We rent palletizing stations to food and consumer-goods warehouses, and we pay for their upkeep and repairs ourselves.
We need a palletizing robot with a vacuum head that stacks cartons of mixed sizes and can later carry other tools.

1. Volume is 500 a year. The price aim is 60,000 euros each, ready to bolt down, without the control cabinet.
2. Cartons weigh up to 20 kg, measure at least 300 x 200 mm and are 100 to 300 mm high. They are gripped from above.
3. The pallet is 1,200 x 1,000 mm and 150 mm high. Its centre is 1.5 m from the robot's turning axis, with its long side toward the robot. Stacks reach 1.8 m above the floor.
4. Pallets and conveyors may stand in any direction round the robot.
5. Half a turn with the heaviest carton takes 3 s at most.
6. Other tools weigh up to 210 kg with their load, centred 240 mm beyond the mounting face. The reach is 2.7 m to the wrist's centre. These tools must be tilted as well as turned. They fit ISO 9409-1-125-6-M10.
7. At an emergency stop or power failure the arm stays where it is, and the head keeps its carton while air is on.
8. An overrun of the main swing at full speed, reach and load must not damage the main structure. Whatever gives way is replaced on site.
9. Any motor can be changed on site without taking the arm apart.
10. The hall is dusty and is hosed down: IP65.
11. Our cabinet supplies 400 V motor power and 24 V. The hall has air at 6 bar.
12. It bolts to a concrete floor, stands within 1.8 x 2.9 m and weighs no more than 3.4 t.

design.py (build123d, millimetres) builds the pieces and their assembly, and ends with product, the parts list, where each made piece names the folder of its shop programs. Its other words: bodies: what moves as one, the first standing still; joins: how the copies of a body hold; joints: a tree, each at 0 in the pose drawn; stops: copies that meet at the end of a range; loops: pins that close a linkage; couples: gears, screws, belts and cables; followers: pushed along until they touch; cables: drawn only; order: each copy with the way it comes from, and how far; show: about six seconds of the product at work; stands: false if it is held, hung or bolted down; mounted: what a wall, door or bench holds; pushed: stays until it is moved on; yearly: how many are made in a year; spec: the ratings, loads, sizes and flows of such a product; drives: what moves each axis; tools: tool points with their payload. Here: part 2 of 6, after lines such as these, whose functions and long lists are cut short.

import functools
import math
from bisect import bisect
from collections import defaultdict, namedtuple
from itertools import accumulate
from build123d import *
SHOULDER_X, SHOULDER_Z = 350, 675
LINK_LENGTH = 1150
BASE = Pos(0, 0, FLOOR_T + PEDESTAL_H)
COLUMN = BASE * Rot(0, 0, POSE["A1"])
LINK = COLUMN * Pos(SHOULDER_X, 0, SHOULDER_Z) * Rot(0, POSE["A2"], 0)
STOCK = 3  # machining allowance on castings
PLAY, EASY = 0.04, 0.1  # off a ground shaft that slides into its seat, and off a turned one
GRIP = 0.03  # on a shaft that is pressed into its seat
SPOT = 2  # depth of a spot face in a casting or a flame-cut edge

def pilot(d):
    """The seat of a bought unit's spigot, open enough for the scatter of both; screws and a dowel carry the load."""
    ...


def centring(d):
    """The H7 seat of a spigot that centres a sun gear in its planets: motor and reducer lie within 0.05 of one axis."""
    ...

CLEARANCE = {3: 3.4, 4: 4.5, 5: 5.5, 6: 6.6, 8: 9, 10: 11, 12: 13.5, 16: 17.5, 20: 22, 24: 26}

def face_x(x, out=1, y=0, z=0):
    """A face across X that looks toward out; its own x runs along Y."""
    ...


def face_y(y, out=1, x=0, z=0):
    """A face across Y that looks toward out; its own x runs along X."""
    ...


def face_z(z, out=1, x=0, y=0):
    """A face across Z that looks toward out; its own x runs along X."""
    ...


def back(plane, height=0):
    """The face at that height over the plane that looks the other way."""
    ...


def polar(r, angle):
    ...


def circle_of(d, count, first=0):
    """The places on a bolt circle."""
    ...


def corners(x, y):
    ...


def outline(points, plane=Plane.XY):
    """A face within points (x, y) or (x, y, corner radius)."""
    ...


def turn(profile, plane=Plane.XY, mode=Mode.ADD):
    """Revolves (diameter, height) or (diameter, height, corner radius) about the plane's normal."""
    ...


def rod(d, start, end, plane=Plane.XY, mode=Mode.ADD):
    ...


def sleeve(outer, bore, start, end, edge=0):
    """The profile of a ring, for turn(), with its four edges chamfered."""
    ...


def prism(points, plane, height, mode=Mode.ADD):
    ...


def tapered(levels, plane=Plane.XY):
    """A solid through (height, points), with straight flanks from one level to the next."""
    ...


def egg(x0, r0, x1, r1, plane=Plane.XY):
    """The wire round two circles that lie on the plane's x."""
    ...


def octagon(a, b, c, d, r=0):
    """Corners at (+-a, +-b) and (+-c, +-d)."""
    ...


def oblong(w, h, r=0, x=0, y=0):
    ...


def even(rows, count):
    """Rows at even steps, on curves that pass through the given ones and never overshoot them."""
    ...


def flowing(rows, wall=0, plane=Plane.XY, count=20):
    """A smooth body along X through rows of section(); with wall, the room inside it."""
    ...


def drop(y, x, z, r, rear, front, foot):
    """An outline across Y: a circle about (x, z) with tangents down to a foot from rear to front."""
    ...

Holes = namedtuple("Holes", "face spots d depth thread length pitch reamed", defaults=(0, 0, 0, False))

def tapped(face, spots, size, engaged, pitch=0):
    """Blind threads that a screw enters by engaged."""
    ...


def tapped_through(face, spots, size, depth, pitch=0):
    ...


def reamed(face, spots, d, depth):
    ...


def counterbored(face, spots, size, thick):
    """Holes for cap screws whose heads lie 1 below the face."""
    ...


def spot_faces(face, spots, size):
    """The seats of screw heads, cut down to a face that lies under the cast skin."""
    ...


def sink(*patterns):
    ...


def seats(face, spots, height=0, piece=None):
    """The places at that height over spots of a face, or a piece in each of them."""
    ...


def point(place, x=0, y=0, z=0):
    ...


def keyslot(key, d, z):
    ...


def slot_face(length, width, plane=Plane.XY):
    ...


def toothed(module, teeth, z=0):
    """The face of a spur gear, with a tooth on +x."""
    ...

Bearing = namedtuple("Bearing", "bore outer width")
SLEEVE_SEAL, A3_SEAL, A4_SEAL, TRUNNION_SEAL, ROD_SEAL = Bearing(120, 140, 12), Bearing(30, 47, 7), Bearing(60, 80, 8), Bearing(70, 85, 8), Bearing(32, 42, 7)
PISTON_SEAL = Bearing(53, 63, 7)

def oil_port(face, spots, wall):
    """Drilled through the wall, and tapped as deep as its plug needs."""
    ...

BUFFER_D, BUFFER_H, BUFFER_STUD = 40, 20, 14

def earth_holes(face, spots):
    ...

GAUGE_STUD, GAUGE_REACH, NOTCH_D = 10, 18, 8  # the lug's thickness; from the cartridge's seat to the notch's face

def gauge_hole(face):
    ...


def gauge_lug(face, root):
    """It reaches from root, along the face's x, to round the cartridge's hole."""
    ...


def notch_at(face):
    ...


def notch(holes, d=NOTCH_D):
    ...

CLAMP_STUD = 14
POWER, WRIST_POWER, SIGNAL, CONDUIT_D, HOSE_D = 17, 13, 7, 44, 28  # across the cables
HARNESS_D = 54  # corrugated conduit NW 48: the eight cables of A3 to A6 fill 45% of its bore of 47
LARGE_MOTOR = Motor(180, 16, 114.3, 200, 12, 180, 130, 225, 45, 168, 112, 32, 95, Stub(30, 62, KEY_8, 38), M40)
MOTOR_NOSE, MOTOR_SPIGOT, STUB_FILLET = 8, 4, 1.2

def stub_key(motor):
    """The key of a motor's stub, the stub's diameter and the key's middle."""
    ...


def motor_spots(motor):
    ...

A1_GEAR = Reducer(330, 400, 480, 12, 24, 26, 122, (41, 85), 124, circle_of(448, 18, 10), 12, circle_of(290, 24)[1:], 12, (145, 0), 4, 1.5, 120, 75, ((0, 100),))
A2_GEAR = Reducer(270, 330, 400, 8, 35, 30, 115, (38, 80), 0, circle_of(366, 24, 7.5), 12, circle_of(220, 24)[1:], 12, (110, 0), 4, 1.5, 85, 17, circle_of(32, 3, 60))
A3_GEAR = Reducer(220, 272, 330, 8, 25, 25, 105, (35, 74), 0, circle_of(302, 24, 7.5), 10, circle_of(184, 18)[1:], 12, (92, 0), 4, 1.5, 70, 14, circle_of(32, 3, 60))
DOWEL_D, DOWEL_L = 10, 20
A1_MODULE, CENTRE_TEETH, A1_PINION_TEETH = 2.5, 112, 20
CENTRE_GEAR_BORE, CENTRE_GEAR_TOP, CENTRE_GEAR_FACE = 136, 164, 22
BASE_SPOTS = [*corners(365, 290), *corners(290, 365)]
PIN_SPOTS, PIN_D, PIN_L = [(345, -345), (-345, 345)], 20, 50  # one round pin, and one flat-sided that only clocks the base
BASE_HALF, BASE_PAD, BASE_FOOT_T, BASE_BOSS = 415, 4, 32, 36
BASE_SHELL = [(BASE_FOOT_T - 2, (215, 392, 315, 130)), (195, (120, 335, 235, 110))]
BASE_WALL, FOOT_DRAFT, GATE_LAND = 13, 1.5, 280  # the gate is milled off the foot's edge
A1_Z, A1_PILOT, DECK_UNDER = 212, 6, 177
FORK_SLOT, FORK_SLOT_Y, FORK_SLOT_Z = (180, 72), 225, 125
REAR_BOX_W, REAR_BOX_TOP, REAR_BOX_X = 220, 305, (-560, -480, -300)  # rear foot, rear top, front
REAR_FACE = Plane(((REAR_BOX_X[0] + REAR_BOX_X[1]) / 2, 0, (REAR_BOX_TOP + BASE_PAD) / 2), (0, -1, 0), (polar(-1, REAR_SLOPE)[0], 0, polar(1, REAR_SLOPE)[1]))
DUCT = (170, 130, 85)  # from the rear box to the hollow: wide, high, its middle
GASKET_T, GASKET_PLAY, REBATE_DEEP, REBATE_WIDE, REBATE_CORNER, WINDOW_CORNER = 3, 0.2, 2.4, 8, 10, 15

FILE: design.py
REAR_WINDOW, REAR_SPOTS = (156, 226), [*corners(94, 129), *corners(94, 43), *corners(31, 129)]
LID_FACE, LID_SIZE, LID_WALL = face_z(REAR_BOX_TOP, 1, (REAR_BOX_X[1] + REAR_BOX_X[2]) / 2), (176, 216), 20
LID_OPENING, LID_WINDOW, LID_SPOTS = Plane(LID_FACE.location * Pos(-27, 0)), (70, 160), [*corners(80, 98), *corners(27, 98), (-80, 0), (27, 0)]
SLEEVE_D, SLEEVE_BORE, SLEEVE_L = SLEEVE_SEAL.bore, 107, 239
SLEEVE_FLANGE_D, SLEEVE_FLANGE_T, SLEEVE_SPOTS = 168, 4, circle_of(148, 4, 45)
JACK_SPOTS = [*corners(345, 190)]  # jacking threads
# A cast wall and a cable entry plate shut the rear box off from the base's open hollow
ENTRY_FACE, ENTRY_WALL, ENTRY_WINDOW, ENTRY_SPOTS = Plane(REAR_FACE.location * Pos(0, -20, -110)), 24, (116, 88), corners(66, 52)
ENTRY_SIZE, ENTRY_FLANGE, ENTRY_T = (148, 120), 4, 18
ENTRY_SEAT = oblong(152, 150, REBATE_CORNER, 0, -10)  # milled through the rear window
BOX_EARTH, FOOT_EARTH = earth_holes(ENTRY_FACE, [(14, -73), (54, -73)]), earth_holes(face_z(BASE_BOSS), [(-338, 150), (-338, -150)])
EARTH_BOSS = 26
EARTH_SPOT_FACES = Holes(FOOT_EARTH.face.offset(STOCK), FOOT_EARTH.spots, EARTH_BOSS + 2, STOCK)
# A1's trailing stop. A dog under the column takes a loose ring along by its tab until that meets a buffer, at 187 degrees each way. Each buffer
# stands on a steel tube, which bears the drive's peak torque and folds in an overrun: 135 kN over 62 take 8.3 kJ, against the 7.4 of the arm
# at full speed and reach with 210 kg. A folded tube is screwed out and renewed
STOP_JOURNAL, STOP_LEDGE, STOP_LEDGE_D, STOP_RING_D, STOP_RING_T, TAB_ROOT = 342, 198, 436, 404, 25, 12
STOP_AT, STOP_SWING, TAB_HALF, DOG_HALF, TAB_FLARE = 180, 30, 7, 16, 11  # degrees; the flare puts the tab square to the tube as it meets the buffer
A1_BUFFER_R, A1_BUFFER_Z, TAB_KNEE = 264, 217, polar(244, -TAB_FLARE)
CRUSH_BORE, CRUSH_L, CRUSH_FLOOR, CRUSH_THREAD, CRUSH_STUD, CRUSH_PLUG_T = 32, 100, 8, 12, 18, 6
STOP_LUG_AT = TAB_KNEE[1] + BUFFER_H + CRUSH_PLUG_T + CRUSH_L + CRUSH_FLOOR
A1_GAUGE_AT, A1_GAUGE_Z = polar(A1_BUFFER_R, -45), 274
A1_NOTCH = notch_at(face_z(A1_GAUGE_Z - GAUGE_REACH, 1, *polar(A1_BUFFER_R, -105)))  # on top of a stop's lug
STOP_SIDES = {side: Plane(Rot(0, 0, STOP_AT + side * (STOP_SWING + TAB_HALF + TAB_FLARE))) for side in (-1, 1)}  # each tube lies along y
STOP_SEATS = [Plane(frame.from_local_coords((A1_BUFFER_R, side * STOP_LUG_AT, A1_BUFFER_Z)), (0, 0, 1), -side * frame.y_dir) for side, frame in STOP_SIDES.items()]
# A lug's foot and top, and the pad that thickens the deck under it: out from A1, and back from the tube's seat.
STOP_LUG = [(DECK_UNDER + 10, [(232, -4), (296, -4), (296, 56), (236, 116), (168, 116)]), (A1_NOTCH.face.origin.Z, [(235, -2), (293, -2), (293, 30), (267, 56), (204, 56)])]
STOP_PAD, STOP_PAD_Z = [(176, -50), (350, -50), (350, 60), (240, 170), (90, 170), (90, 80)], 164
A1_DRAIN = oil_port(face_z(DECK_UNDER, -1), [(x, -y) for x, y in A1_GEAR.oil_ways], A1_Z - DECK_UNDER)
BASE_BORES = [(pilot(A1_GEAR.carrier), A1_PILOT), (SLEEVE_D + 0.2, A1_Z + A1_PILOT - DECK_UNDER)]
SLEEVE_LEAD_IN, SLEEVE_LEAD_ANGLE = 3, 30  # under the deck, for the sleeve's O-ring
A1_DOWEL = reamed(face_z(A1_Z), [A1_GEAR.dowel], DOWEL_D, DOWEL_L / 2 + 2)  # its dowel is pressed to the floor, and slides into the reducer's carrier
BASE_HOLES = [
    tapped_through(face_z(BASE_FOOT_T), JACK_SPOTS, 10, BASE_FOOT_T - BASE_PAD),
    Holes(face_z(BASE_BOSS), BASE_SPOTS, CLEARANCE[24], BASE_BOSS),
    reamed(face_z(BASE_FOOT_T), PIN_SPOTS, PIN_D, BASE_FOOT_T),
    Holes(face_z(A1_Z), A1_GEAR.out_spots, CLEARANCE[12], A1_Z - DECK_UNDER),
    A1_DOWEL,
    tapped(REAR_FACE, REAR_SPOTS, 6, 12),
    tapped(LID_FACE, LID_SPOTS, 6, 9),
    tapped(face_z(DECK_UNDER, -1), SLEEVE_SPOTS, 6, 12),
    tapped(ENTRY_FACE, ENTRY_SPOTS, 6, 12),
    A1_DRAIN,
    BOX_EARTH,
    FOOT_EARTH,
    *(tapped(face, [(0, 0)], CRUSH_THREAD, CRUSH_STUD) for face in STOP_SEATS),
]


def foot_outline(inset):
    edge, lug = BASE_HALF - inset, 335 - inset / 2
    half = [(-lug, -edge, 30), (lug, -edge, 30), (edge, -lug, 30), (edge, -245, 30), (edge - 60, -150, 60), (edge - 60, 150, 60), (edge, 245, 30), (edge, lug, 30)]
    return half + [(-x, -y, r) for x, y, r in half]


def corner_pad(inset=0):
    return outline([(250 + inset, 400 - inset, 12), (250 + inset, 340, 12), (340, 250 + inset, 12), (400 - inset, 250 + inset, 12), (400 - inset, 330, 12),
        (330, 400 - inset, 12)])


def behind_seat(points, side, r):
    return [(x, side * (STOP_LUG_AT + y), r) for x, y in points][::side]


def rebate(window, play=0):
    return oblong(*(size + 2 * (REBATE_WIDE - play) for size in window), REBATE_CORNER)


@functools.cache
def base_body():
    """With the stock on the rear box and on the earth bosses."""
    foot, top, front = REAR_BOX_X
    with BuildPart() as body:
        add(tapered([(BASE_PAD, foot_outline(0)), (BASE_FOOT_T, foot_outline(FOOT_DRAFT))]))
        add(tapered([(z, octagon(*size, 25)) for z, size in BASE_SHELL]))
        turn([(0, 185), (452, 185), (400, A1_Z + A1_PILOT), (0, A1_Z + A1_PILOT)])
        add(tapered([(z, oblong(end - start, wide, 14, (start + end) / 2)) for z, start, end, wide in ((BASE_PAD, foot - STOCK, front + 10, REAR_BOX_W + 16),
            (REAR_BOX_TOP + STOCK, top - STOCK + 1, front, REAR_BOX_W))]))
        add(tapered([(z, oblong(100, DUCT[0] + 2 * BASE_WALL + grown, 10, front + 30)) for z, grown in ((BASE_FOOT_T, 8), (DUCT[2] + DUCT[1] / 2 + BASE_WALL, 0))]))
        add(seats(face_z(BASE_FOOT_T), BASE_SPOTS, piece=Solid.make_cone(30, 28, BASE_BOSS - BASE_FOOT_T)))
        add(seats(face_z(BASE_FOOT_T), FOOT_EARTH.spots, piece=Solid.make_cone(EARTH_BOSS / 2, EARTH_BOSS / 2 - 1, BASE_BOSS + STOCK - BASE_FOOT_T)))
        with PolarLocations(0, 4):
            add(Solid.extrude(corner_pad(), (0, 0, BASE_PAD)))
        for side, frame in STOP_SIDES.items():
            add(tapered([(z, behind_seat(points, side, 6)) for z, points in STOP_LUG], frame))
    return body.part


@functools.cache
def base_room():
    """The hollow, with the fork slots, the rear box's windows and the cored middle."""
    foot, top, front = REAR_BOX_X
    (_, low), (_, high) = ((z, [v - BASE_WALL for v in size]) for z, size in BASE_SHELL)
    under = DECK_UNDER + STOCK
    shrunk = [a + (b - a) * (under - BASE_SHELL[0][0]) / (BASE_SHELL[1][0] - BASE_SHELL[0][0]) for a, b in zip(low, high)]
    with BuildPart() as room:
        add(tapered([(-30, octagon(*low, 15)), (BASE_SHELL[0][0], octagon(*low, 15)), (under, octagon(*shrunk, 15))]))
        rod(A1_GEAR.carrier, DECK_UNDER, under + 1, mode=Mode.SUBTRACT)
        for side, frame in STOP_SIDES.items():
            prism(behind_seat(STOP_PAD, side, 15), frame.offset(STOP_PAD_Z), under + 1 - STOP_PAD_Z, Mode.SUBTRACT)
        rod(SLEEVE_D - 2 * STOCK, DECK_UNDER - 10, A1_Z + 40)
        add(tapered([(BASE_PAD + 14, oblong(front - foot - 44, REAR_BOX_W - 16, 10, (foot + front + 12) / 2)),
            (REAR_BOX_TOP - LID_WALL, oblong(front - top - 36, REAR_BOX_W - 26, 10, (top + front + 10) / 2))]))
        prism(oblong(2 * REAR_BOX_W, 4 * REAR_BOX_TOP), back(ENTRY_FACE, STOCK), ENTRY_WALL + STOCK, Mode.SUBTRACT)
        prism(oblong(*ENTRY_WINDOW, 10), back(ENTRY_FACE, STOCK), ENTRY_WALL + STOCK)
        prism(oblong(*DUCT[:2], 20, 0, DUCT[2]), face_x(front - 30), 110)
        prism(oblong(*REAR_WINDOW, WINDOW_CORNER), REAR_FACE.offset(-45), 65)
        prism(oblong(*LID_WINDOW, WINDOW_CORNER), LID_OPENING.offset(-LID_WALL - 2), LID_WALL + 16)
        for y in (FORK_SLOT_Y, -FORK_SLOT_Y):
            prism(oblong(*FORK_SLOT, 30, y, FORK_SLOT_Z), face_x(-315), 630)
    return room.part


def bore_out(face, steps, lead_in=1):
    """Machined seats (diameter, depth) in a face, each deeper and narrower than the last; the first has a lead-in."""
    first = steps[0][0]
    profile, depth = [(0, 0), (first + 2 * lead_in, 0)], lead_in
    for d, deeper in steps:
        profile += [(d, -depth), (d, -deeper)]
        depth = deeper
    turn([*profile, (0, -depth)], face, Mode.SUBTRACT)


def ring_groove(d, start, floor, wide):
    """A seal's groove in a rising outer profile."""
    return [(d, start), (floor, start), (floor, start + wide), (d, start + wide)]


def make_base_frame():
    with BuildPart() as base:
        add(base_body())
        add(base_room(), mode=Mode.SUBTRACT)
        extrude(slot_face(70, 20, Plane((BASE_HALF - FOOT_DRAFT + 10, GATE_LAND, 0), (0, 1, 0), (0, 0, 1))), BASE_FOOT_T + 1, dir=(0, 0, 1), mode=Mode.SUBTRACT)
        bore_out(face_z(A1_Z + A1_PILOT), BASE_BORES)
        bore, flare = BASE_BORES[1][0], 2 * SLEEVE_LEAD_IN * math.tan(math.radians(SLEEVE_LEAD_ANGLE))
        turn([(0, 0), (bore + flare, 0), (bore, SLEEVE_LEAD_IN), (0, SLEEVE_LEAD_IN)], face_z(DECK_UNDER), Mode.SUBTRACT)
        turn(sleeve(STOP_LEDGE_D, STOP_JOURNAL, STOP_LEDGE, A1_Z + A1_PILOT), mode=Mode.SUBTRACT)
        for face in STOP_SEATS:
            prism(oblong(2 * BUFFER_D, 2 * BUFFER_D, 0, BUFFER_D / 2 - 1), face, 10, Mode.SUBTRACT)
        for face, opening, window in ((REAR_FACE, REAR_FACE, REAR_WINDOW), (LID_FACE, LID_OPENING, LID_WINDOW)):
            prism(oblong(REAR_BOX_W + 30, REAR_BOX_TOP + 30), face, 2 * STOCK, Mode.SUBTRACT)
            prism(rebate(window), back(opening), REBATE_DEEP, Mode.SUBTRACT)
        prism(ENTRY_SEAT, ENTRY_FACE, 2 * STOCK, Mode.SUBTRACT)
        sink(EARTH_SPOT_FACES)
        sink(*BASE_HOLES)
        notch(A1_NOTCH)
    return base.part


def sector(inner, outer, middle, half):
    """The face between two radii, half degrees each side of middle."""
    rims = [Edge.make_circle(r, start_angle=middle - half, end_angle=middle + half) for r in (inner, outer)]
    face = Face(Wire([*rims, *(Edge.make_line(rims[0] @ end, rims[1] @ end) for end in (0, 1))]))
    return face if face.normal_at().Z > 0 else -face


def make_stop_ring():
    flare = Rot(0, 0, TAB_HALF + TAB_FLARE)
    flank = [polar(STOP_RING_D / 2 - 10, TAB_HALF), *(point(flare, x, TAB_KNEE[1])[:2] for x in (TAB_KNEE[0], A1_BUFFER_R + BUFFER_D / 2))]
    with BuildPart() as ring:
        with BuildSketch() as plan:
            Circle(STOP_RING_D / 2)
            add(outline([*((x, -y) for x, y in flank), *flank[::-1]]), rotation=STOP_AT)
            fillet([corner for corner in plan.vertices() if corner.X < 0 and Vector(corner).length < STOP_RING_D / 2 + 1], TAB_ROOT)
            fillet(plan.vertices().group_by(Axis.X)[0], 4)
            Circle(STOP_JOURNAL / 2 + 0.4, mode=Mode.SUBTRACT)
        extrude(amount=STOP_RING_T)
    return ring.part


# The first fold of a tube puts 220 kN on the dog. A hardened pin, which shears at 280, takes that into the reducer's flange, and two of the reducer's
# screws hold the dog against tipping
DOG_T, DOG_AT = 25, STOP_AT - 180
DOG_PIN_SPOT = polar((STOP_RING_D + A1_GEAR.flange) / 4, DOG_AT)
DOG_SPOTS = [(x, y) for x, y in A1_GEAR.case_spots if abs(math.degrees(math.atan2(y, x)) - DOG_AT) < DOG_HALF]
DOG_HOLES = [*counterbored(face_z(0, -1), [(x, -y) for x, y in DOG_SPOTS], A1_GEAR.case_bolt, DOG_T), reamed(face_z(0, -1), [DOG_PIN_SPOT], PIN_D, DOG_T)]


def dog_outline():
    face = sector(STOP_RING_D / 2 + 2, A1_GEAR.flange / 2, DOG_AT, DOG_HALF)
    face = face.fillet_2d(TAB_ROOT, face.vertices().group_by(Axis.X)[0])
    return face.fillet_2d(3, face.vertices().group_by(Axis.X)[-1])


def make_stop_dog():
    with BuildPart() as dog:
        extrude(dog_outline(), DOG_T)
        sink(*DOG_HOLES)
    return dog.part


CRUSH_RELIEF, CRUSH_TOP = 3, CRUSH_FLOOR + CRUSH_L
CRUSH_TUBE_PROFILE = [(0, -CRUSH_STUD), (CRUSH_THREAD - 3, -CRUSH_STUD), (CRUSH_THREAD, 1.5 - CRUSH_STUD), (CRUSH_THREAD, -CRUSH_RELIEF), (CRUSH_THREAD - 3, -CRUSH_RELIEF),
    (CRUSH_THREAD - 3, 0), (BUFFER_D, 0), (BUFFER_D, CRUSH_TOP), (CRUSH_BORE + 1, CRUSH_TOP), (CRUSH_BORE, CRUSH_TOP - 0.5), (CRUSH_BORE, CRUSH_FLOOR), (0, CRUSH_FLOOR)]
CRUSH_PLUG_PROFILE = [(0, -BUFFER_STUD), (CRUSH_BORE - 1, -BUFFER_STUD), (CRUSH_BORE + 2 * GRIP, 0.5 - BUFFER_STUD), (CRUSH_BORE + 2 * GRIP, -CRUSH_PLUG_T),
    (BUFFER_D, -CRUSH_PLUG_T), (BUFFER_D, -1), (BUFFER_D - 2, 0), (0, 0)]
CRUSH_PLUG_HOLE = tapped_through(Plane.XY, [(0, 0)], 8, BUFFER_STUD)


def make_crush_tube():
    return turned(CRUSH_TUBE_PROFILE)


def make_crush_plug():
    """It shuts the tube and carries the buffer."""
    return turned(CRUSH_PLUG_PROFILE, CRUSH_PLUG_HOLE)


SLEEVE_RING = (20, 115.4, 4)  # the groove of the O-ring that keeps A1's oil from the base: from, diameter, wide
GUARD_SEAT, GUARD_SUNK, GUARD_BORE, GUARD_LIP = 110, 12, 104, 8
SLEEVE_PROFILE = [(GUARD_SEAT + 1, -SLEEVE_FLANGE_T), (SLEEVE_D - 3, -SLEEVE_FLANGE_T), (SLEEVE_D, 1.5 - SLEEVE_FLANGE_T), *ring_groove(SLEEVE_D, *SLEEVE_RING),
    (SLEEVE_D, SLEEVE_L - 1.5), (SLEEVE_D - 3, SLEEVE_L), (GUARD_SEAT + 1, SLEEVE_L), (GUARD_SEAT, SLEEVE_L - 0.5), (GUARD_SEAT, SLEEVE_L - GUARD_SUNK),
    (SLEEVE_BORE, SLEEVE_L - GUARD_SUNK), (SLEEVE_BORE, GUARD_SUNK - SLEEVE_FLANGE_T), (GUARD_SEAT, GUARD_SUNK - SLEEVE_FLANGE_T), (GUARD_SEAT, 0.5 - SLEEVE_FLANGE_T)]
GUARD_PROFILE = [(SLEEVE_BORE, 1 - GUARD_SUNK), (GUARD_SEAT - 1, 1 - GUARD_SUNK), (GUARD_SEAT + 3 * GRIP, 2 - GUARD_SUNK), (GUARD_SEAT + 3 * GRIP, 0), (SLEEVE_D - 1, 0),
    (SLEEVE_D - 1, GUARD_LIP, 1.5), (GUARD_BORE, GUARD_LIP, 5), (GUARD_BORE, 5 - GUARD_SUNK)]
# Each cable's diameter, its place in the entry plate and its place in the sleeve.
Way = namedtuple("Way", "d entry sleeve")
WAYS = {"A1 motor": Way(POWER, (40, -30), (8, -41)), "A1 resolver": Way(SIGNAL, (14, -34), (-12, -42)), "A2 motor": Way(POWER, (-38, 28), (8, 41)),
    "A2 resolver": Way(SIGNAL, (-14, 34), (-12, 42)), "harness": Way(HARNESS_D, (27, 14), (-23, 0)), "supply": Way(CONDUIT_D, (-30, -18), (29, 0))}


def turned(profile, *holes):
    with BuildPart() as part:
        turn(profile)
        sink(*holes)
    return part.part


def make_cable_sleeve():
    return turned(SLEEVE_PROFILE)


def make_cable_guard():
    """A round lip at each mouth of the sleeve, on which the cables slide."""
    return turned(GUARD_PROFILE)


def make_entry_plate():
    with BuildPart() as plate:
        prism(oblong(*ENTRY_SIZE, 6), Plane.XY, ENTRY_FLANGE)
        prism(oblong(ENTRY_WINDOW[0] + 4, ENTRY_WINDOW[1] + 4, 10), Plane.XY, ENTRY_T)
        sink(Holes(face_z(ENTRY_FLANGE), ENTRY_SPOTS, CLEARANCE[6], ENTRY_FLANGE), *(Holes(face_z(ENTRY_T), [cable.entry], cable.d, ENTRY_T) for cable in WAYS.values()))
    return plate.part


def make_sleeve_flange():
    return turned(sleeve(SLEEVE_FLANGE_D, SLEEVE_D + 0.2, 0, SLEEVE_FLANGE_T), Holes(face_z(SLEEVE_FLANGE_T), SLEEVE_SPOTS, CLEARANCE[6], SLEEVE_FLANGE_T))


# The connector plate with its sockets and the resolver board
PLATE_SIZE, PLATE_T = (204, 276), 4
PLATE = BASE * REAR_FACE.location
EARTH_SPOT = (54, -92)
MOTOR_SOCKET_AT, MOTOR_SOCKET_CUT, MOTOR_SOCKET_SPOTS = (0, -26), (120, 82), corners(74, 35)  # a 48 B bulkhead housing
ROUND_SOCKETS, ROUND_SOCKET_D = [(-54, -92), (-18, -92), (18, -92)], 20  # data, tool signals, air
BOARD_SIZE, BOARD_T, BOARD_AT, BOARD_SPOTS, BOARD_LIFT = (130, 80), 1.6, (0, 62), corners(60, 35), 10
BOARD_CORNER, BOARD_INLET, BOARD_SOCKETS = 3, (-45, 28), [(19 * (k - 2.5), -26) for k in range(6)]
STANDOFF_SPOTS = [(BOARD_AT[0] + x, BOARD_AT[1] + y) for x, y in BOARD_SPOTS]
SOCKET_SPOTS = [(MOTOR_SOCKET_AT[0] + x, MOTOR_SOCKET_AT[1] + y) for x, y in MOTOR_SOCKET_SPOTS]
PLATE_HOLES = [tapped_through(face_z(PLATE_T), SOCKET_SPOTS, 5, PLATE_T), Holes(face_z(PLATE_T), STANDOFF_SPOTS, 4.2, PLATE_T)]


def make_connector_plate():
    with BuildPart() as plate:
        prism(oblong(*PLATE_SIZE, 10), Plane.XY, PLATE_T)
        prism(oblong(*MOTOR_SOCKET_CUT, 3, *MOTOR_SOCKET_AT), Plane.XY, PLATE_T, Mode.SUBTRACT)
        sink(Holes(face_z(PLATE_T), REAR_SPOTS, CLEARANCE[6], PLATE_T), Holes(face_z(PLATE_T), [EARTH_SPOT], CLEARANCE[8], PLATE_T))
        sink(Holes(face_z(PLATE_T), ROUND_SOCKETS, ROUND_SOCKET_D + 0.4, PLATE_T), *PLATE_HOLES)
    return plate.part


def gasket(window):
    with BuildPart() as ring:
        prism(rebate(window, GASKET_PLAY), Plane.XY, GASKET_T)
        prism(oblong(*window, WINDOW_CORNER), Plane.XY, GASKET_T, Mode.SUBTRACT)
    return ring.part


def make_plate_gasket():
    return gasket(REAR_WINDOW)


def make_lid_gasket():
    return gasket(LID_WINDOW)


def make_box_lid():
    with BuildPart() as lid:
        prism(oblong(*LID_SIZE, 10), Plane.XY, PLATE_T)
        sink(Holes(face_z(PLATE_T), LID_SPOTS, CLEARANCE[6], PLATE_T))
    return lid.part


def make_resolver_board():
    with BuildPart() as board:
        prism(oblong(*BOARD_SIZE, BOARD_CORNER), Plane.XY, BOARD_T)
        sink(Holes(face_z(BOARD_T), BOARD_SPOTS, 3.2, BOARD_T))
    return board.part


SOCKET_FLANGE = 6
SOCKET_CONTACTS = [(6, 9, 24), (4, 9, 4), (2.5, 12, -13), (6, 1, -27)]  # across, how many, y of the row: phases of A1 to A3 and of A4 to A6, brakes, earth


def make_motor_socket():
    with BuildPart() as socket:
        prism(oblong(165, 90, 4), Plane.XY, SOCKET_FLANGE)
        prism(oblong(132, 90, 5), face_z(SOCKET_FLANGE), 28)
        prism(oblong(MOTOR_SOCKET_CUT[0] - 2, MOTOR_SOCKET_CUT[1] - 2, 3), face_z(-20), 20)
        prism(oblong(116, 76, 3), face_z(18), 16, Mode.SUBTRACT)
        sink(Holes(face_z(SOCKET_FLANGE), MOTOR_SOCKET_SPOTS, CLEARANCE[5], SOCKET_FLANGE))
        sink(*(Holes(face_z(18), [(108 * (k + 0.5) / count - 54, y) for k in range(count)], d, 8) for d, count, y in SOCKET_CONTACTS))
    return socket.part


def make_round_socket():
    """A bulkhead socket or air coupling, with a thread M20 x 1.5."""
    with BuildPart() as socket:
        turn([(0, -14), (ROUND_SOCKET_D, -14), (ROUND_SOCKET_D, 0), (28, 0), (28, 4), (23, 4), (23, 20), (17, 20), (17, 8), (0, 8)])
    return socket.part

# ---------------------------------------------------------------- rotating column

RING_D, RING_TOP, DECK_TOP, DECK_ROOF, RING_ROOM = 490, 388, 412, 386, 406
RING_FOOT = A1_Z + A1_GEAR.flange_at + A1_GEAR.flange_t
RING_FLANGE, POCKET = 26, (36, 34, 214)  # the bolts' pockets: wide, high, radius of their floor
A1_MOTOR_X, A1_MOTOR_Z = -A1_MODULE * (CENTRE_TEETH + A1_PINION_TEETH) / 2, 416
A2_MOTOR_Y, BOWL_FLOOR, BOWL_BACK = 88, 68, 4
A2_Y = -A2_GEAR.flange_at - A2_GEAR.flange_t
BOWL_WALL, BOWL_FOOT = 18, 376
# The shoulder's bowl, from its inner side outward: y, the circle's x, z and radius, the foot's rear and front.
BOWL = [(BOWL_BACK, 350, 675, 216, -110, 236), (45, 350, 675, 214, -108, 232), (90, 349, 674, 204, -106, 219), (130, 340, 668, 182, -104, 199),
    (160, 292, 636, 142, -102, 176), (190, 195, 565, 100, -98, 144), (215, 92, 492, 60, -82, 102), (234, 10, 428, 26, -38, 48)]
NECK = [(22, 350, 675, 196, -85, 198), (80, 349, 674, 186, -83, 184), (116, 340, 668, 162, -80, 163), (146, 292, 636, 123, -78, 140), (176, 195, 565, 82, -74, 108),
    (200, 92, 492, 43, -58, 66)]  # its hollow
MOUTH_R, MOUTH_TAIL, MOUTH_TAIL_R, MOUTH_TILT, MOUTH_BLEND = 134, 150, 84, 28, 8
PIVOT_X, PIVOT_Z, BRACKET_Y, PIVOT_D = -370, 655, (-196, -144), 50  # the counterbalance's bracket
PIVOT_SEAT, PIVOT_BOSS_D, PIVOT_BOSS_L = 65, 104, 86

BRACKET = [(40, 395), (-120, 505, 150), (PIVOT_X + 15, PIVOT_Z + 92, 52), (PIVOT_X - 90, PIVOT_Z - 2, 52), (-255, 400, 120), (-130, 345), (-40, 345)]
STOP_R, STOP_ANGLES, STOP_OUT = (206, 250), (200, 255), 56
SHOULDER = face_y(0, 1, SHOULDER_X, SHOULDER_Z)
A1_PAD, A2_PAD, A2_SEAT = face_z(A1_MOTOR_Z, 1, A1_MOTOR_X), SHOULDER.offset(A2_MOTOR_Y), back(SHOULDER)
PIVOT = face_y(BRACKET_Y[0] - 4, -1, PIVOT_X, PIVOT_Z)
LEAD_HOLE, LEAD_HOLE_D = face_y(0, 1, 170, 580), 44  # for the shoulder motor's leads
GRIP_Y, GRIP_T, GRIP_WAYS = 70, 10, {"A2 motor": (-4, 4), "A2 resolver": (8, -8)}
LEAD_CLAMP_SEAT = face_z(DECK_TOP, 1, -100, -118)
SHELF, SHELF_SIZE, SHELF_SPOTS = face_z(380, 1, -286), (56, 90, 26), corners(14, 30)  # carries the conduits' bracket
DECK_PORTS, BOWL_PORTS = [(30, -130), (120, -85)], [(0, 113), (0, -113)]
RING_BORES, BOWL_BORES, MOTOR_BORES = [(pilot(A1_GEAR.barrel), 22)], [(centring(A2_GEAR.barrel), 26)], [(centring(LARGE_MOTOR.spigot), MOTOR_SPIGOT + 2)]
A2_MOTOR_BORES = [(MOTOR_BORES[0][0], A2_MOTOR_Y - BOWL_FLOOR)]  # right through, so that it is bored in one clamping with the reducer's seat
DECK_UNDERSIDE = face_z(DECK_ROOF, -1)
DECK_BORES = [(SLEEVE_SEAL.outer, SLEEVE_SEAL.width), (SLEEVE_D + 4, A1_MOTOR_Z - DECK_ROOF)]
A1_GAUGE = Plane((*A1_GAUGE_AT, A1_GAUGE_Z), (*A1_GAUGE_AT, 0), (0, 0, 1))
HUB_D, A2_GAUGE_Y, A2_GAUGE_ANGLE = 400, -67, 215


def on_rim(r, angle, x=0, z=0):
    """A face beside the link arm's hub that looks away from A2."""
    u, w = polar(1, angle)
    return Plane((x + r * u, A2_GAUGE_Y, z + r * w), (0, 1, 0), (u, 0, w))


A2_GAUGE = on_rim(HUB_D / 2 + GAUGE_REACH, A2_GAUGE_ANGLE, SHOULDER_X, SHOULDER_Z)
COLUMN_HOLES = [
    tapped_through(face_z(RING_FOOT, -1), A1_GEAR.case_spots, 12, RING_FLANGE),
    tapped(A1_PAD, motor_spots(LARGE_MOTOR), 12, 19),
    tapped(A2_SEAT, A2_GEAR.case_spots, 12, 20),
    tapped_through(A2_PAD, motor_spots(LARGE_MOTOR), 12, A2_MOTOR_Y - BOWL_FLOOR),
    oil_port(face_z(DECK_TOP), DECK_PORTS, DECK_TOP - DECK_ROOF),
    oil_port(A2_PAD.offset(-4), BOWL_PORTS, A2_MOTOR_Y - 4 - BOWL_FLOOR),
    gauge_hole(A1_GAUGE),
    gauge_hole(A2_GAUGE),
    tapped(LEAD_CLAMP_SEAT, [(0, 0)], 10, CLAMP_STUD),
    tapped(SHELF, SHELF_SPOTS, 8, 15),
]


def mouth(grown):
    """The opening round the shoulder motor."""
    x, z = polar(-1, MOUTH_TILT)
    return Solid.make_loft([egg(0, MOUTH_R + grown + flare, MOUTH_TAIL, MOUTH_TAIL_R + grown + flare, Plane(SHOULDER.offset(y).origin, (x, 0, z), (0, 1, 0))) for y,
        flare in ((A2_MOTOR_Y - 4 - grown, 0), (260, 12))])


@functools.cache
def column_body():
    with BuildPart() as body:
        add(Solid.make_loft([drop(*row, BOWL_FOOT) for row in even(BOWL, 12)]))
        add(mouth(0), mode=Mode.SUBTRACT)
        fillet([edge for edge in body.edges(Select.NEW) if edge.center().Y > A2_MOTOR_Y], MOUTH_BLEND)
        prism([(-270, -20), (82, -20), (82, 80, 60), (-60, 80), (-70, 104, 10), (-270, 104)], face_z(RING_TOP - 30), 500, Mode.SUBTRACT)  # the bay of the A1 motor and the harness
        turn([(0, RING_FOOT), (RING_D, RING_FOOT), (RING_D, RING_TOP, 12), (360, DECK_TOP, 60), (0, DECK_TOP)])
        add(tapered([(RING_TOP - 40, oblong(130, 120, 16)), (RING_TOP, oblong(186, 186, 18)), (A1_MOTOR_Z, oblong(184, 184, 17))], face_z(0, 1, A1_MOTOR_X)))
        rod(SLEEVE_SEAL.outer + 6, DECK_TOP, A1_MOTOR_Z)
        prism(oblong(184, 184, 17), A2_PAD.offset(-4), 4)
        rod(A2_GEAR.flange + 4, 0, BOWL_BACK, SHOULDER)
        stop = [polar(r, a) for r, a in ((STOP_R[0], STOP_ANGLES[0]), (STOP_R[1], STOP_ANGLES[0]))]
        revolve(Face(Wire.make_polygon([(SHOULDER_X + x, y, SHOULDER_Z + z) for (x, z),
            y in zip(stop + stop[::-1], (-STOP_OUT, -STOP_OUT, BOWL_BACK + 4, BOWL_BACK + 4))])), Axis(SHOULDER.origin, (0, -1, 0)), STOP_ANGLES[1] - STOP_ANGLES[0])
        prism(BRACKET, face_y(BRACKET_Y[1], -1), BRACKET_Y[1] - BRACKET_Y[0])
        rod(PIVOT_BOSS_D, -PIVOT_BOSS_L, 0, PIVOT)
        gauge_lug(A1_GAUGE, -26)
        gauge_lug(A2_GAUGE, 16)
        prism(oblong(SHELF_SIZE[0] + 40, SHELF_SIZE[1], 8, 20), back(SHELF), SHELF_SIZE[2])
    return body.part


@functools.cache
def column_room():
    wall = BOWL_WALL
    with BuildPart() as neck:
        add(Solid.make_loft([drop(*row, BOWL_FOOT) for row in even(NECK, 8)]))
        add(mouth(wall), mode=Mode.SUBTRACT)
        rod(A2_GEAR.flange, 0, 300, SHOULDER, Mode.SUBTRACT)
        rod(2 * RING_D, 0, DECK_TOP + 6, mode=Mode.SUBTRACT)
    with BuildPart() as room:
        add(neck.part.solids().sort_by(SortBy.VOLUME)[-1])
        lead, floor = A1_GEAR.barrel - 2 * STOCK, RING_FOOT + RING_BORES[0][1]
        turn([(0, RING_FOOT - 30), (lead, RING_FOOT - 30), (lead, floor - 6), (RING_ROOM, floor - 1), (RING_ROOM, DECK_ROOF, 5), (SLEEVE_D - 2, DECK_ROOF),
            (SLEEVE_D - 2, A1_MOTOR_Z + 8), (0, A1_MOTOR_Z + 8)])
        rod(70, DECK_ROOF - 10, A1_MOTOR_Z + 8, face_z(0, 1, A1_MOTOR_X))
        lead, floor = A2_GEAR.barrel - 2 * STOCK, BOWL_BORES[0][1]
        cored = round(LARGE_MOTOR.spigot) - 2 * STOCK
        turn([(0, -30), (lead, -30), (lead, floor - 6), (A2_GEAR.barrel + 6, floor - 1), (A2_GEAR.barrel + 6, BOWL_FLOOR, 6), (cored, BOWL_FLOOR), (cored, A2_MOTOR_Y + 8),
            (0, A2_MOTOR_Y + 8)], SHOULDER)
        rod(PIVOT_SEAT - 2 * STOCK, -PIVOT_BOSS_L - 8, 8, PIVOT)
        rod(LEAD_HOLE_D, 30, A2_MOTOR_Y + 8, LEAD_HOLE)
        with PolarLocations(0, len(A1_GEAR.case_spots), 10):
            add(Solid.extrude(outline(oblong(*POCKET[:2], 4, 0, RING_FOOT + RING_FLANGE + POCKET[1] / 2), face_x(POCKET[2])), (RING_D / 2 + 6 - POCKET[2], 0, 0)))
    return room.part


def make_rotating_column():
    with BuildPart() as column:
        add(column_body())
        add(column_room(), mode=Mode.SUBTRACT)
        bore_out(face_z(RING_FOOT, -1), RING_BORES)
        bore_out(DECK_UNDERSIDE, DECK_BORES, 0.5)
        bore_out(A2_SEAT, BOWL_BORES)
        bore_out(A1_PAD, MOTOR_BORES)
        bore_out(A2_PAD, A2_MOTOR_BORES)
        bore_out(PIVOT, [(PIVOT_SEAT, PIVOT_BOSS_L)])
        sink(*COLUMN_HOLES)
    return column.part


GRIP_D = LEAD_HOLE_D + 2
GRIP_HOLES = [Holes(face_z(GRIP_T), [spot], WAYS[cable].d, GRIP_T) for cable, spot in GRIP_WAYS.items()]


def make_cable_grip():
    """Holds the shoulder motor's leads where they pass the casting. The knife cuts that let them in are left out"""
    return turned([(0, 0), (GRIP_D, 0), (GRIP_D, GRIP_T), (0, GRIP_T)], *GRIP_HOLES)


# The bracket that holds both conduits behind the column, in the shelf's frame.
CONDUIT_BRACKET_T, CONDUIT_SPOTS = 10, [(-216, -170), (-304, -170)]
CONDUIT_ANGLES = (-60, -90)  # the way each clamp looks; the harness's is turned toward the hub
CONDUIT_BRACKET = [(24, 45, 6), (-60, 45, 60), (-330, -140, 20), (-330, -200, 10), (-190, -200, 20), (-50, -45, 40), (24, -45, 6)]
CONDUIT_BRACKET_HOLES = [Holes(face_z(CONDUIT_BRACKET_T), SHELF_SPOTS, CLEARANCE[8], CONDUIT_BRACKET_T),
    tapped_through(face_z(CONDUIT_BRACKET_T), CONDUIT_SPOTS, 10, CONDUIT_BRACKET_T)]


def make_conduit_bracket():
    with BuildPart() as bracket:
        prism(CONDUIT_BRACKET, Plane.XY, CONDUIT_BRACKET_T)
        sink(*CONDUIT_BRACKET_HOLES)
    return bracket.part


Pinion = namedtuple("Pinion", "motor module teeth start end")  # the teeth's place before the motor's flange
# At peak torque A1's tooth force bends its stub by 58 MPa.
A1_PINION = Pinion(LARGE_MOTOR, A1_MODULE, A1_PINION_TEETH, A1_Z + CENTRE_GEAR_TOP - CENTRE_GEAR_FACE - 2 - A1_MOTOR_Z, A1_Z + CENTRE_GEAR_TOP + 2 - A1_MOTOR_Z)


def pinion_stem(pinion):
    """The profile of a pinion's neck and stub, in its motor's frame."""
    stub, nose = pinion.motor.stub, -MOTOR_NOSE
    d, end = stub.d - PLAY, nose + stub.length
    return [(stub.neck, pinion.end), (stub.neck, nose), (d, nose, STUB_FILLET), (d, end - 1), (d - 2, end), (0, end)]


def pinion_shaft(pinion):
    with BuildPart() as part:
        extrude(toothed(pinion.module, pinion.teeth, pinion.start), pinion.end - pinion.start)
        turn([(0, pinion.end), *pinion_stem(pinion)])
        keyslot(*stub_key(pinion.motor))
    return part.part


def make_a1_pinion():
    return pinion_shaft(A1_PINION)


# ---------------------------------------------------------------- link arm

LINK_WALL = 12
# Along the link: x, outer side, inner side, front, back, fullness.
LINK_ROWS = [(-20, -240, -118, -120, 110, 3), (50, -306, -106, -166, 156, 3.2), (130, -364, -104, -196, 176, 3.5), (220, -386, -128, -200, 170, 3.8),
    (340, -392, -160, -186, 150, 4.1), (550, -382, -184, -168, 128, 4.2), (800, -352, -190, -150, 118, 4.2), (1000, -316, -190, -140, 126, 4),
    (1150, -286, -192, -135, 135, 3.6)]
# The hollow runs on into the hub, under a thicker wall that carries the crank's lugs
LINK_ROOM_ROWS = [(50, -294, -112, -158, 144, 3.2), (120, -356, -110, -184, 166, 3.4), *LINK_ROWS[3:-1], (1100, -295, -191, -135, 132, 3.7)]
HUB_SKIRT, HUB_KNEE, HUB_END, HUB_END_D, HUB_FLOOR, HUB_MOUTH, HUB_BLEND = 48, 130, 265, 304, 100, 246, 40
ELBOW_D, ELBOW_END, ELBOW_FLOOR, ELBOW_MOUTH, A3_Y, A3_PILOT = 290, 295, 215, 212, -185, 5
CRANK_R, CRANK_Y, CRANK_GAP, CRANK_LUG, CRANK_PIN_D = 215, -250, 50, 32, 40
CRANK_SEATS = (42, 36)  # of the pin, in the outer lug and in the inner
BUFFER_R, BUFFER_Y, A2_BUFFERS = 228, -38, ((-109, -1), (59, 1))  # the angle of each buffer's face, and the way it looks
ELBOW_STOP_R, ELBOW_STOP_W, ELBOW_STOP_Y = 195, 40, -150
ELBOW_STOP_PAD = (130, 130, -222)  # the wall is thickened behind that lug, out to the elbow's boss: long, wide, to y
HUB_TAB = [(-36, 140), (36, 140), (0, 212, 6)]
LINK_CLAMPS = [(330, -400), (800, -360)]
HARNESS_SLOT, HARNESS_LEAN = (190, 110, 925), 15  # the slot where the harness comes out of the link: long, wide, x; the angle of its clamp there
HARNESS_SEAT = Plane(face_y(-244, -1, 880).location * Rot(0, -HARNESS_LEAN, 0))
HARNESS_BOSS = [(0, -54), (62, -54), (42, 0), (0, 0)]  # aims that clamp over the elbow's rim
COVER_CLAMP = (90, 10, -35)  # the harness's clamp on the hub cover: x, z, angle; it leans so that the loop stays wide at both ends of A2
A2_NOTCH = notch_at(on_rim(HUB_D / 2, A2_GAUGE_ANGLE - 90))
A3_GAUGE_R = 208
A3_NOTCH = notch_at(face_y(ELBOW_STOP_Y, 1, LINK_LENGTH - A3_GAUGE_R))
HUB_AXIS, ELBOW_AXIS = face_y(0, -1), face_y(0, -1, LINK_LENGTH)
HUB_SEAT, ELBOW_SEAT = face_y(-HUB_SKIRT), face_y(A3_Y + A3_PILOT, 1, LINK_LENGTH)
HUB_BORES = [(A2_GEAR.barrel + 10, 11), (pilot(A2_GEAR.carrier), -A2_Y - HUB_SKIRT)]
ELBOW_BORES = [(pilot(A3_GEAR.carrier), A3_PILOT)]
COVER_D, COVER_T, COVER_SPOTS = 284, 3, circle_of(266, 4, 45)
CRANK_FACE = face_y(CRANK_Y - CRANK_GAP / 2 - CRANK_LUG, -1, 0, CRANK_R)
CRANK_WIDTH = CRANK_GAP + 2 * CRANK_LUG
CRANK_HEAD_D, CRANK_HEAD_T, CRANK_SPOTS = 68, 7, circle_of(54, 2)  # the pin's head, and the two screws that keep it from turning
RELIEF_D, RELIEF = 90, 4  # the unmachined middle of both flanges; it leads from a plug to the oil ways in the reducer's carrier


def buffer_seat(r, y, angle, side):
    """The face that carries a buffer, which looks round an axis along Y and ends at angle."""
    (x, z), (u, w) = polar(r, angle), polar(side, angle + 90)
    return Plane((x - BUFFER_H * u, y, z - BUFFER_H * w), (0, 1, 0), (u, 0, w))


LINK_BUFFERS = [buffer_seat(BUFFER_R, BUFFER_Y, *buffer) for buffer in A2_BUFFERS]
LINK_CLAMP_SEATS = [face_y(y, -1, x) for x, y in LINK_CLAMPS]
LINK_PORTS = [HUB_AXIS.offset(HUB_FLOOR - RELIEF), ELBOW_AXIS.offset(ELBOW_FLOOR - RELIEF)]
# Both dowels are pressed to the floor of their holes, and slide into the reducers' carriers
A2_DOWEL = reamed(face_y(A2_Y), [A2_GEAR.dowel], DOWEL_D, DOWEL_L / 2 + 2)
A3_DOWEL = reamed(face_y(A3_Y, 1, LINK_LENGTH), [A3_GEAR.dowel], DOWEL_D, DOWEL_L / 2 + 2)
LINK_HOLES = [
    Holes(face_y(A2_Y), A2_GEAR.out_spots, CLEARANCE[12], HUB_FLOOR + A2_Y),
    A2_DOWEL,
    Holes(face_y(A3_Y, 1, LINK_LENGTH), A3_GEAR.out_spots, CLEARANCE[12], ELBOW_FLOOR + A3_Y),
    A3_DOWEL,
    *(reamed(CRANK_FACE.offset(-start), [(0, 0)], d, CRANK_LUG) for d, start in zip(CRANK_SEATS, (0, CRANK_LUG + CRANK_GAP))),
    tapped(CRANK_FACE, CRANK_SPOTS, 6, 9),
    tapped(HUB_AXIS.offset(HUB_END), COVER_SPOTS, 6, 9),
    *(oil_port(face, [(0, 0)], wall) for face, wall in zip(LINK_PORTS, (HUB_FLOOR + A2_Y - 2 * RELIEF, ELBOW_FLOOR + A3_Y - 2 * RELIEF))),
    *(tapped(face, [(0, 0)], 8, BUFFER_STUD) for face in LINK_BUFFERS),
    *(tapped_through(face, [(0, 0)], 10, 24) for face in LINK_CLAMP_SEATS),
    tapped(HARNESS_SEAT, [(0, 0)], 10, CLAMP_STUD),
]
LINK_SPOT_FACES = [spot_faces(HUB_AXIS.offset(HUB_FLOOR), A2_GEAR.out_spots, 12), spot_faces(ELBOW_AXIS.offset(ELBOW_FLOOR), A3_GEAR.out_spots, 12)]


def hood_opening():
    """The scoop over the hub, through which the harness enters the link."""
    return Solid.make_loft([egg(0, r, 110, r - 68, HUB_AXIS.offset(y)) for y, r in ((HUB_END, 146), (400, 160))])


@functools.cache
def link_body():
    with BuildPart() as body:
        add(flowing(LINK_ROWS))
        turn([(0, HUB_SKIRT), (HUB_D, HUB_SKIRT), (HUB_D, HUB_KNEE, 80), (HUB_END_D, HUB_END), (0, HUB_END)], HUB_AXIS)
        fillet([edge for edge in body.edges(Select.NEW) if edge.center().Y > 1 - HUB_END], HUB_BLEND)
        turn([(0, -A3_Y - A3_PILOT), (ELBOW_D, -A3_Y - A3_PILOT, 6), (ELBOW_D, ELBOW_END, 22), (0, ELBOW_END)], ELBOW_AXIS)
        for y in (CRANK_Y + CRANK_GAP / 2 + CRANK_LUG, CRANK_Y - CRANK_GAP / 2):
            prism([(-62, 140), (-46, CRANK_R + 48, 45), (36, CRANK_R + 48, 60), (300, 125), (120, 125)], face_y(y, -1), CRANK_LUG)
        prism([(x, -z, *r) for x, z, *r in HUB_TAB], HUB_AXIS.offset(HUB_KNEE + 30), HUB_END - HUB_KNEE - 50)
        add(hood_opening(), mode=Mode.SUBTRACT)
        for face in LINK_BUFFERS:
            out = math.copysign(1, face.y_dir.dot(face.origin))
            prism([(22, 22 * out), (22, -24 * out, 10), (-26, -24 * out, 20), (-70, 48 * out), (-12, 48 * out), (-12, 22 * out)], back(face), 36)
        prism(oblong(46, ELBOW_STOP_W, 6, LINK_LENGTH - ELBOW_STOP_R), face_y(ELBOW_STOP_Y, -1), 50)
        for face in LINK_CLAMP_SEATS:
            turn([(0, -22), (80, -22), (58, 0), (0, 0)], face)
    return body.part


@functools.cache
def link_room():
    with BuildPart() as room:
        add(flowing(LINK_ROOM_ROWS, LINK_WALL))
        rod(ELBOW_MOUTH + 44, 0, 400, ELBOW_AXIS, Mode.SUBTRACT)
        prism(oblong(*ELBOW_STOP_PAD[:2], 20, LINK_LENGTH - ELBOW_STOP_R + 20), face_y(ELBOW_STOP_PAD[2]), 60, Mode.SUBTRACT)
        turn([(HUB_MOUTH, HUB_END - 22), (COVER_D + 4, HUB_END - 22), (COVER_D + 4, HUB_END + 4), (HUB_MOUTH, HUB_END + 4)], HUB_AXIS, Mode.SUBTRACT)
        cast = HUB_FLOOR - RELIEF
        turn([(0, cast), (RELIEF_D + 80, cast), (RELIEF_D + 88, HUB_FLOOR + SPOT), (HUB_MOUTH - 2, HUB_FLOOR + SPOT), (HUB_MOUTH + 10, cast - 6), (HUB_D - 44, cast - 6, 12),
            (HUB_D - 44, HUB_KNEE, 40), (HUB_END_D - 24, HUB_END - 24), (HUB_MOUTH, HUB_END - 22), (HUB_MOUTH, HUB_END + 20), (0, HUB_END + 20)], HUB_AXIS)
        cast = ELBOW_FLOOR - RELIEF
        turn([(0, cast), (RELIEF_D + 50, cast), (RELIEF_D + 58, ELBOW_FLOOR + SPOT), (ELBOW_MOUTH, ELBOW_FLOOR + SPOT), (ELBOW_MOUTH + 10, ELBOW_END + 20),
            (0, ELBOW_END + 20)], ELBOW_AXIS)
        for face, start in ((HUB_AXIS, -A2_Y), (ELBOW_AXIS, -A3_Y)):
            rod(RELIEF_D, start - 30, start + RELIEF, face)
        extrude(slot_face(*HARNESS_SLOT[:2], face_y(-270, -1, HARNESS_SLOT[2])), 90, dir=(0, -1, 0))
        turn(HARNESS_BOSS, HARNESS_SEAT, Mode.SUBTRACT)
        rod(40, 170, 230, face_y(0, -1, 780, 30))
    return room.part


def make_link_arm():
    with BuildPart() as link:
        add(link_body())
        add(link_room(), mode=Mode.SUBTRACT)
        bore_out(HUB_SEAT, HUB_BORES)
        bore_out(ELBOW_SEAT, ELBOW_BORES)
        sink(*LINK_HOLES, *LINK_SPOT_FACES)
        notch(A2_NOTCH)
        notch(A3_NOTCH)
    return link.part


def make_hub_cover():
    return turned([(0, 0), (COVER_D, 0), (COVER_D, COVER_T), (0, COVER_T)], Holes(face_z(COVER_T), COVER_SPOTS, CLEARANCE[6], COVER_T),
        Holes(face_z(COVER_T), [COVER_CLAMP[:2]], CLEARANCE[10], COVER_T))


# ---------------------------------------------------------------- counterbalance
# Oil on the rod's side pulls at the link arm's crank. It is filled last, to 75 bar with the link upright, against 60 bar of nitrogen, which leaves
# 0.3 l in reserve. The stroke of 234 drives 0.54 l more into the accumulators: 137 bar, 32 kN and 6.6 kN m at A2's forward limit, and 175 bar after a
# fast move. If it is overfilled or has lost gas, a disc bursts at 230 bar, under the 250 of bottles, seals and gauge, and vents toward the column.
# The room behind the piston breathes through the cap. The cylinder's z runs from its pivot to the crank

CRANK_AT = (COLUMN.inverse() * LINK * Pos(0, CRANK_Y, CRANK_R)).position
CYLINDER_LENGTH = (CRANK_AT - Vector(PIVOT_X, CRANK_Y, PIVOT_Z)).length
CYLINDER = COLUMN * Plane((PIVOT_X, CRANK_Y, PIVOT_Z), (0, 1, 0), CRANK_AT - Vector(PIVOT_X, CRANK_Y, PIVOT_Z)).location
ROD = CYLINDER * Pos(0, 0, CYLINDER_LENGTH)
CYLINDER_BORE, BARREL_D, BARREL_FROM, BARREL_TO, ROD_D = 63, 85, 45, 385, ROD_SEAL.bore
CAP_D, CAP_REAR, CAP_FLATS = 112, -55, 88
CAP_SEAT, HONED_FROM, HONED_TO = CYLINDER_BORE + 1, BARREL_FROM + 10, BARREL_TO - 32  # the cap's seat also lets the hone run out
GLAND_THREAD, GLAND_THREAD_L, GLAND_FROM, GLAND_TO, FINE = 68, 24, 340, 402, 2
ROD_THREAD, ROD_FROM, ROD_TO, PISTON_T, PISTON_THREAD_L = 24, -452, -72, 40, 31
PORT_Z, PORT_D, BLOCK_T, BLOCK_W, BLOCK_TOP, BOTTLE_X, BOTTLE_Y = 333, 8, 40, 150, 132, 59, 108
PIVOT_BUSH, EYE_W = Bearing(PIVOT_D, 55, 40), 44
CAP_PROFILE = [(0, CAP_REAR), (CAP_D - 12, CAP_REAR), (CAP_D, CAP_REAR + 6), (CAP_D, BARREL_FROM - 3), (CAP_D - 6, BARREL_FROM), (CAP_SEAT - EASY, BARREL_FROM),
    (CAP_SEAT - EASY, BARREL_FROM + 4), (CAP_SEAT - 2, BARREL_FROM + 5), (0, BARREL_FROM + 5)]
VENT_Y, VENT_Z, VENT_D = -25, 34, 5
VENT = Plane((-CAP_FLATS / 2, VENT_Y, VENT_Z), (0, 1, 0), (-1, 0, 0))
CAP_HOLES = [Holes(VENT, [(0, 0)], VENT_D, CAP_FLATS / 2 + 3), tapped(VENT, [(0, 0)], 8, 8),
    Holes(face_z(BARREL_FROM + 5), [(0, VENT_Y)], VENT_D, BARREL_FROM + 5 - VENT_Z)]
BARREL_PROFILE = [(CAP_SEAT, BARREL_FROM), (BARREL_D, BARREL_FROM), (BARREL_D, BARREL_TO), (GLAND_THREAD, BARREL_TO), (GLAND_THREAD, BARREL_TO - GLAND_THREAD_L - 4),
    (CYLINDER_BORE, HONED_TO), (CYLINDER_BORE, HONED_FROM), (CAP_SEAT, HONED_FROM - 2)]
BARREL_HOLES = [Holes(face_y(BARREL_D / 2, 1, 0, PORT_Z), [(0, 0)], PORT_D, 14)]
GLAND_RING, PISTON_RING = (GLAND_FROM + 4, 58.2, 4), (19, PISTON_SEAL.bore, PISTON_SEAL.width + 0.2)  # a seal's groove: from, diameter, wide
ROD_RING = (PISTON_THREAD_L + 2.5, 36, 3.3)  # the O-ring between piston and rod
ROD_BAND, PISTON_BAND, WIPER = Bearing(ROD_D, 35, 9.7), Bearing(60, CYLINDER_BORE, 9.7), Bearing(ROD_D, 40, 5)  # the guide bands keep metal off metal
GLAND_BANDS, GLAND_SEAL_Z, WIPER_Z, PISTON_BAND_Z = (GLAND_FROM + 6, GLAND_FROM + 24), GLAND_TO - 22, GLAND_TO - 8, 4
GLAND_BORE, PISTON_D = ROD_D + 0.4, CYLINDER_BORE - 0.4
GLAND_GROOVES = [*((z, ROD_BAND) for z in GLAND_BANDS), (GLAND_SEAL_Z, ROD_SEAL), (WIPER_Z, WIPER)]
GLAND_PROFILE = [(GLAND_BORE, GLAND_FROM), (CYLINDER_BORE - 2, GLAND_FROM), (CYLINDER_BORE - EASY, GLAND_FROM + 1), *ring_groove(CYLINDER_BORE - EASY, *GLAND_RING),
    (CYLINDER_BORE - EASY, BARREL_TO - GLAND_THREAD_L), (GLAND_THREAD, BARREL_TO - GLAND_THREAD_L + 2.5), (GLAND_THREAD, BARREL_TO - 5),
    (GLAND_THREAD - 3, BARREL_TO - 5), (GLAND_THREAD - 3, BARREL_TO), (BARREL_D, BARREL_TO), (BARREL_D, GLAND_TO - 2), (BARREL_D - 4, GLAND_TO),
    (GLAND_BORE, GLAND_TO), *[corner for z, ring in GLAND_GROOVES for corner in ring_groove(GLAND_BORE, z, ring.outer, ring.width)][::-1]]
GLAND_HOLES = [Holes(face_z(GLAND_TO), [(32, 0), (-32, 0)], 6, 7)]  # for a pin spanner
PISTON_SEAT = ROD_D + PLAY
PISTON_PROFILE = [(ROD_THREAD, 0), (PISTON_D - 2, 0), (PISTON_D, 1), *ring_groove(PISTON_D, PISTON_BAND_Z, PISTON_BAND.bore, PISTON_BAND.width),
    *ring_groove(PISTON_D, *PISTON_RING), (PISTON_D, PISTON_T - 1), (PISTON_D - 2, PISTON_T), (PISTON_SEAT + 1, PISTON_T), (PISTON_SEAT, PISTON_T - 0.5),
    *ring_groove(PISTON_SEAT, *ROD_RING)[::-1], (PISTON_SEAT, PISTON_THREAD_L), (ROD_THREAD, PISTON_THREAD_L)]
ROD_ENDS = (ROD_FROM + PISTON_THREAD_L, ROD_TO)
ROD_PROFILE = [(0, ROD_FROM), (ROD_THREAD - 3, ROD_FROM), (ROD_THREAD, ROD_FROM + 1.5), (ROD_THREAD, ROD_ENDS[0] - 5), (ROD_THREAD - 3, ROD_ENDS[0] - 5),
    (ROD_THREAD - 3, ROD_ENDS[0]), (ROD_D - 2, ROD_ENDS[0]), (ROD_D, ROD_ENDS[0] + 2), (ROD_D, ROD_TO - 2), (ROD_D - 2, ROD_TO), (ROD_THREAD - 3, ROD_TO),
    (ROD_THREAD - 3, ROD_TO + 5), (ROD_THREAD, ROD_TO + 5), (ROD_THREAD, ROD_TO + 33.5), (ROD_THREAD - 3, ROD_TO + 35), (0, ROD_TO + 35)]
BLOCK_OUTLINE = [(BLOCK_W / 2, BLOCK_TOP, 6), (-BLOCK_W / 2, BLOCK_TOP, 6), (-BLOCK_W / 2, 70, 30), (-54, -56, 50), (54, -56, 50), (BLOCK_W / 2, 70, 30)]
BOTTLE_THREAD, BOTTLE_STUD, FITTING_THREAD, FITTING_STUD = 18, 12, 12, 12  # studs to ISO 9974
BOTTLE_SEAL, FITTING_SEAL = Bearing(18.7, 26, 1.5), Bearing(12.7, 18, 1.5)  # bonded seals, each on a milled spot face
BOTTLE_PORTS = tapped(face_z(1 - BLOCK_T / 2, -1), [(BOTTLE_X, -BOTTLE_Y), (-BOTTLE_X, -BOTTLE_Y)], BOTTLE_THREAD, BOTTLE_STUD - BOTTLE_SEAL.width, 1.5)
GAUGE_PORT, FILLING_PORT, BURSTING_PORT = (tapped(face, [(0, 0)], FITTING_THREAD, FITTING_STUD - FITTING_SEAL.width, 1.5)
    for face in (face_y(BLOCK_TOP - SPOT, 1, 0, 8), *(face_x(side * (BLOCK_W / 2 - SPOT), side, BOTTLE_Y, 8) for side in (-1, 1))))
BLOCK_SPOT_FACES = [Holes(BOTTLE_PORTS.face.offset(1), BOTTLE_PORTS.spots, BOTTLE_SEAL.outer + 1, 1),
    *(spot_faces(port.face, port.spots, FITTING_THREAD) for port in (GAUGE_PORT, FILLING_PORT, BURSTING_PORT))]
BLOCK_HOLES = [
    Holes(GAUGE_PORT.face, [(0, 0)], PORT_D, BLOCK_TOP - BARREL_D / 2 + 1),
    *(Holes(port.face, [(0, 0)], PORT_D + 2, BLOCK_W / 2) for port in (FILLING_PORT, BURSTING_PORT)),
    Holes(BOTTLE_PORTS.face, [(side * (BOTTLE_X - PORT_D / 2), -BOTTLE_Y) for side in (1, -1)], PORT_D, BLOCK_T / 2 + 7),  # off centre, clear of the threads at both ends
    BOTTLE_PORTS,
    GAUGE_PORT,
    FILLING_PORT,
    BURSTING_PORT,
]
BLOCK = CYLINDER * Pos(0, 0, PORT_Z - 8)


def make_cylinder_cap():
    with BuildPart() as cap:
        turn(CAP_PROFILE)
        for side in (1, -1):
            prism(oblong(CAP_D, 2 * CAP_D), face_x(side * CAP_FLATS / 2, side), CAP_D, Mode.SUBTRACT)
        rod(PIVOT_BUSH.outer, -CAP_D, CAP_D, face_x(0), Mode.SUBTRACT)
        sink(*CAP_HOLES)
    return cap.part


def make_cylinder_barrel():
    return turned(BARREL_PROFILE, *BARREL_HOLES)


def make_cylinder_gland():
    return turned(GLAND_PROFILE, *GLAND_HOLES)


def make_piston():
    return turned(PISTON_PROFILE)


def make_piston_rod():
    return turned(ROD_PROFILE)


def make_accumulator_block():
    with BuildPart() as block:
        prism(BLOCK_OUTLINE, face_z(-BLOCK_T / 2), BLOCK_T)
        rod(BARREL_D + 0.2, -BLOCK_T, BLOCK_T, mode=Mode.SUBTRACT)
        sink(*BLOCK_SPOT_FACES)
        sink(*BLOCK_HOLES)
    return block.part
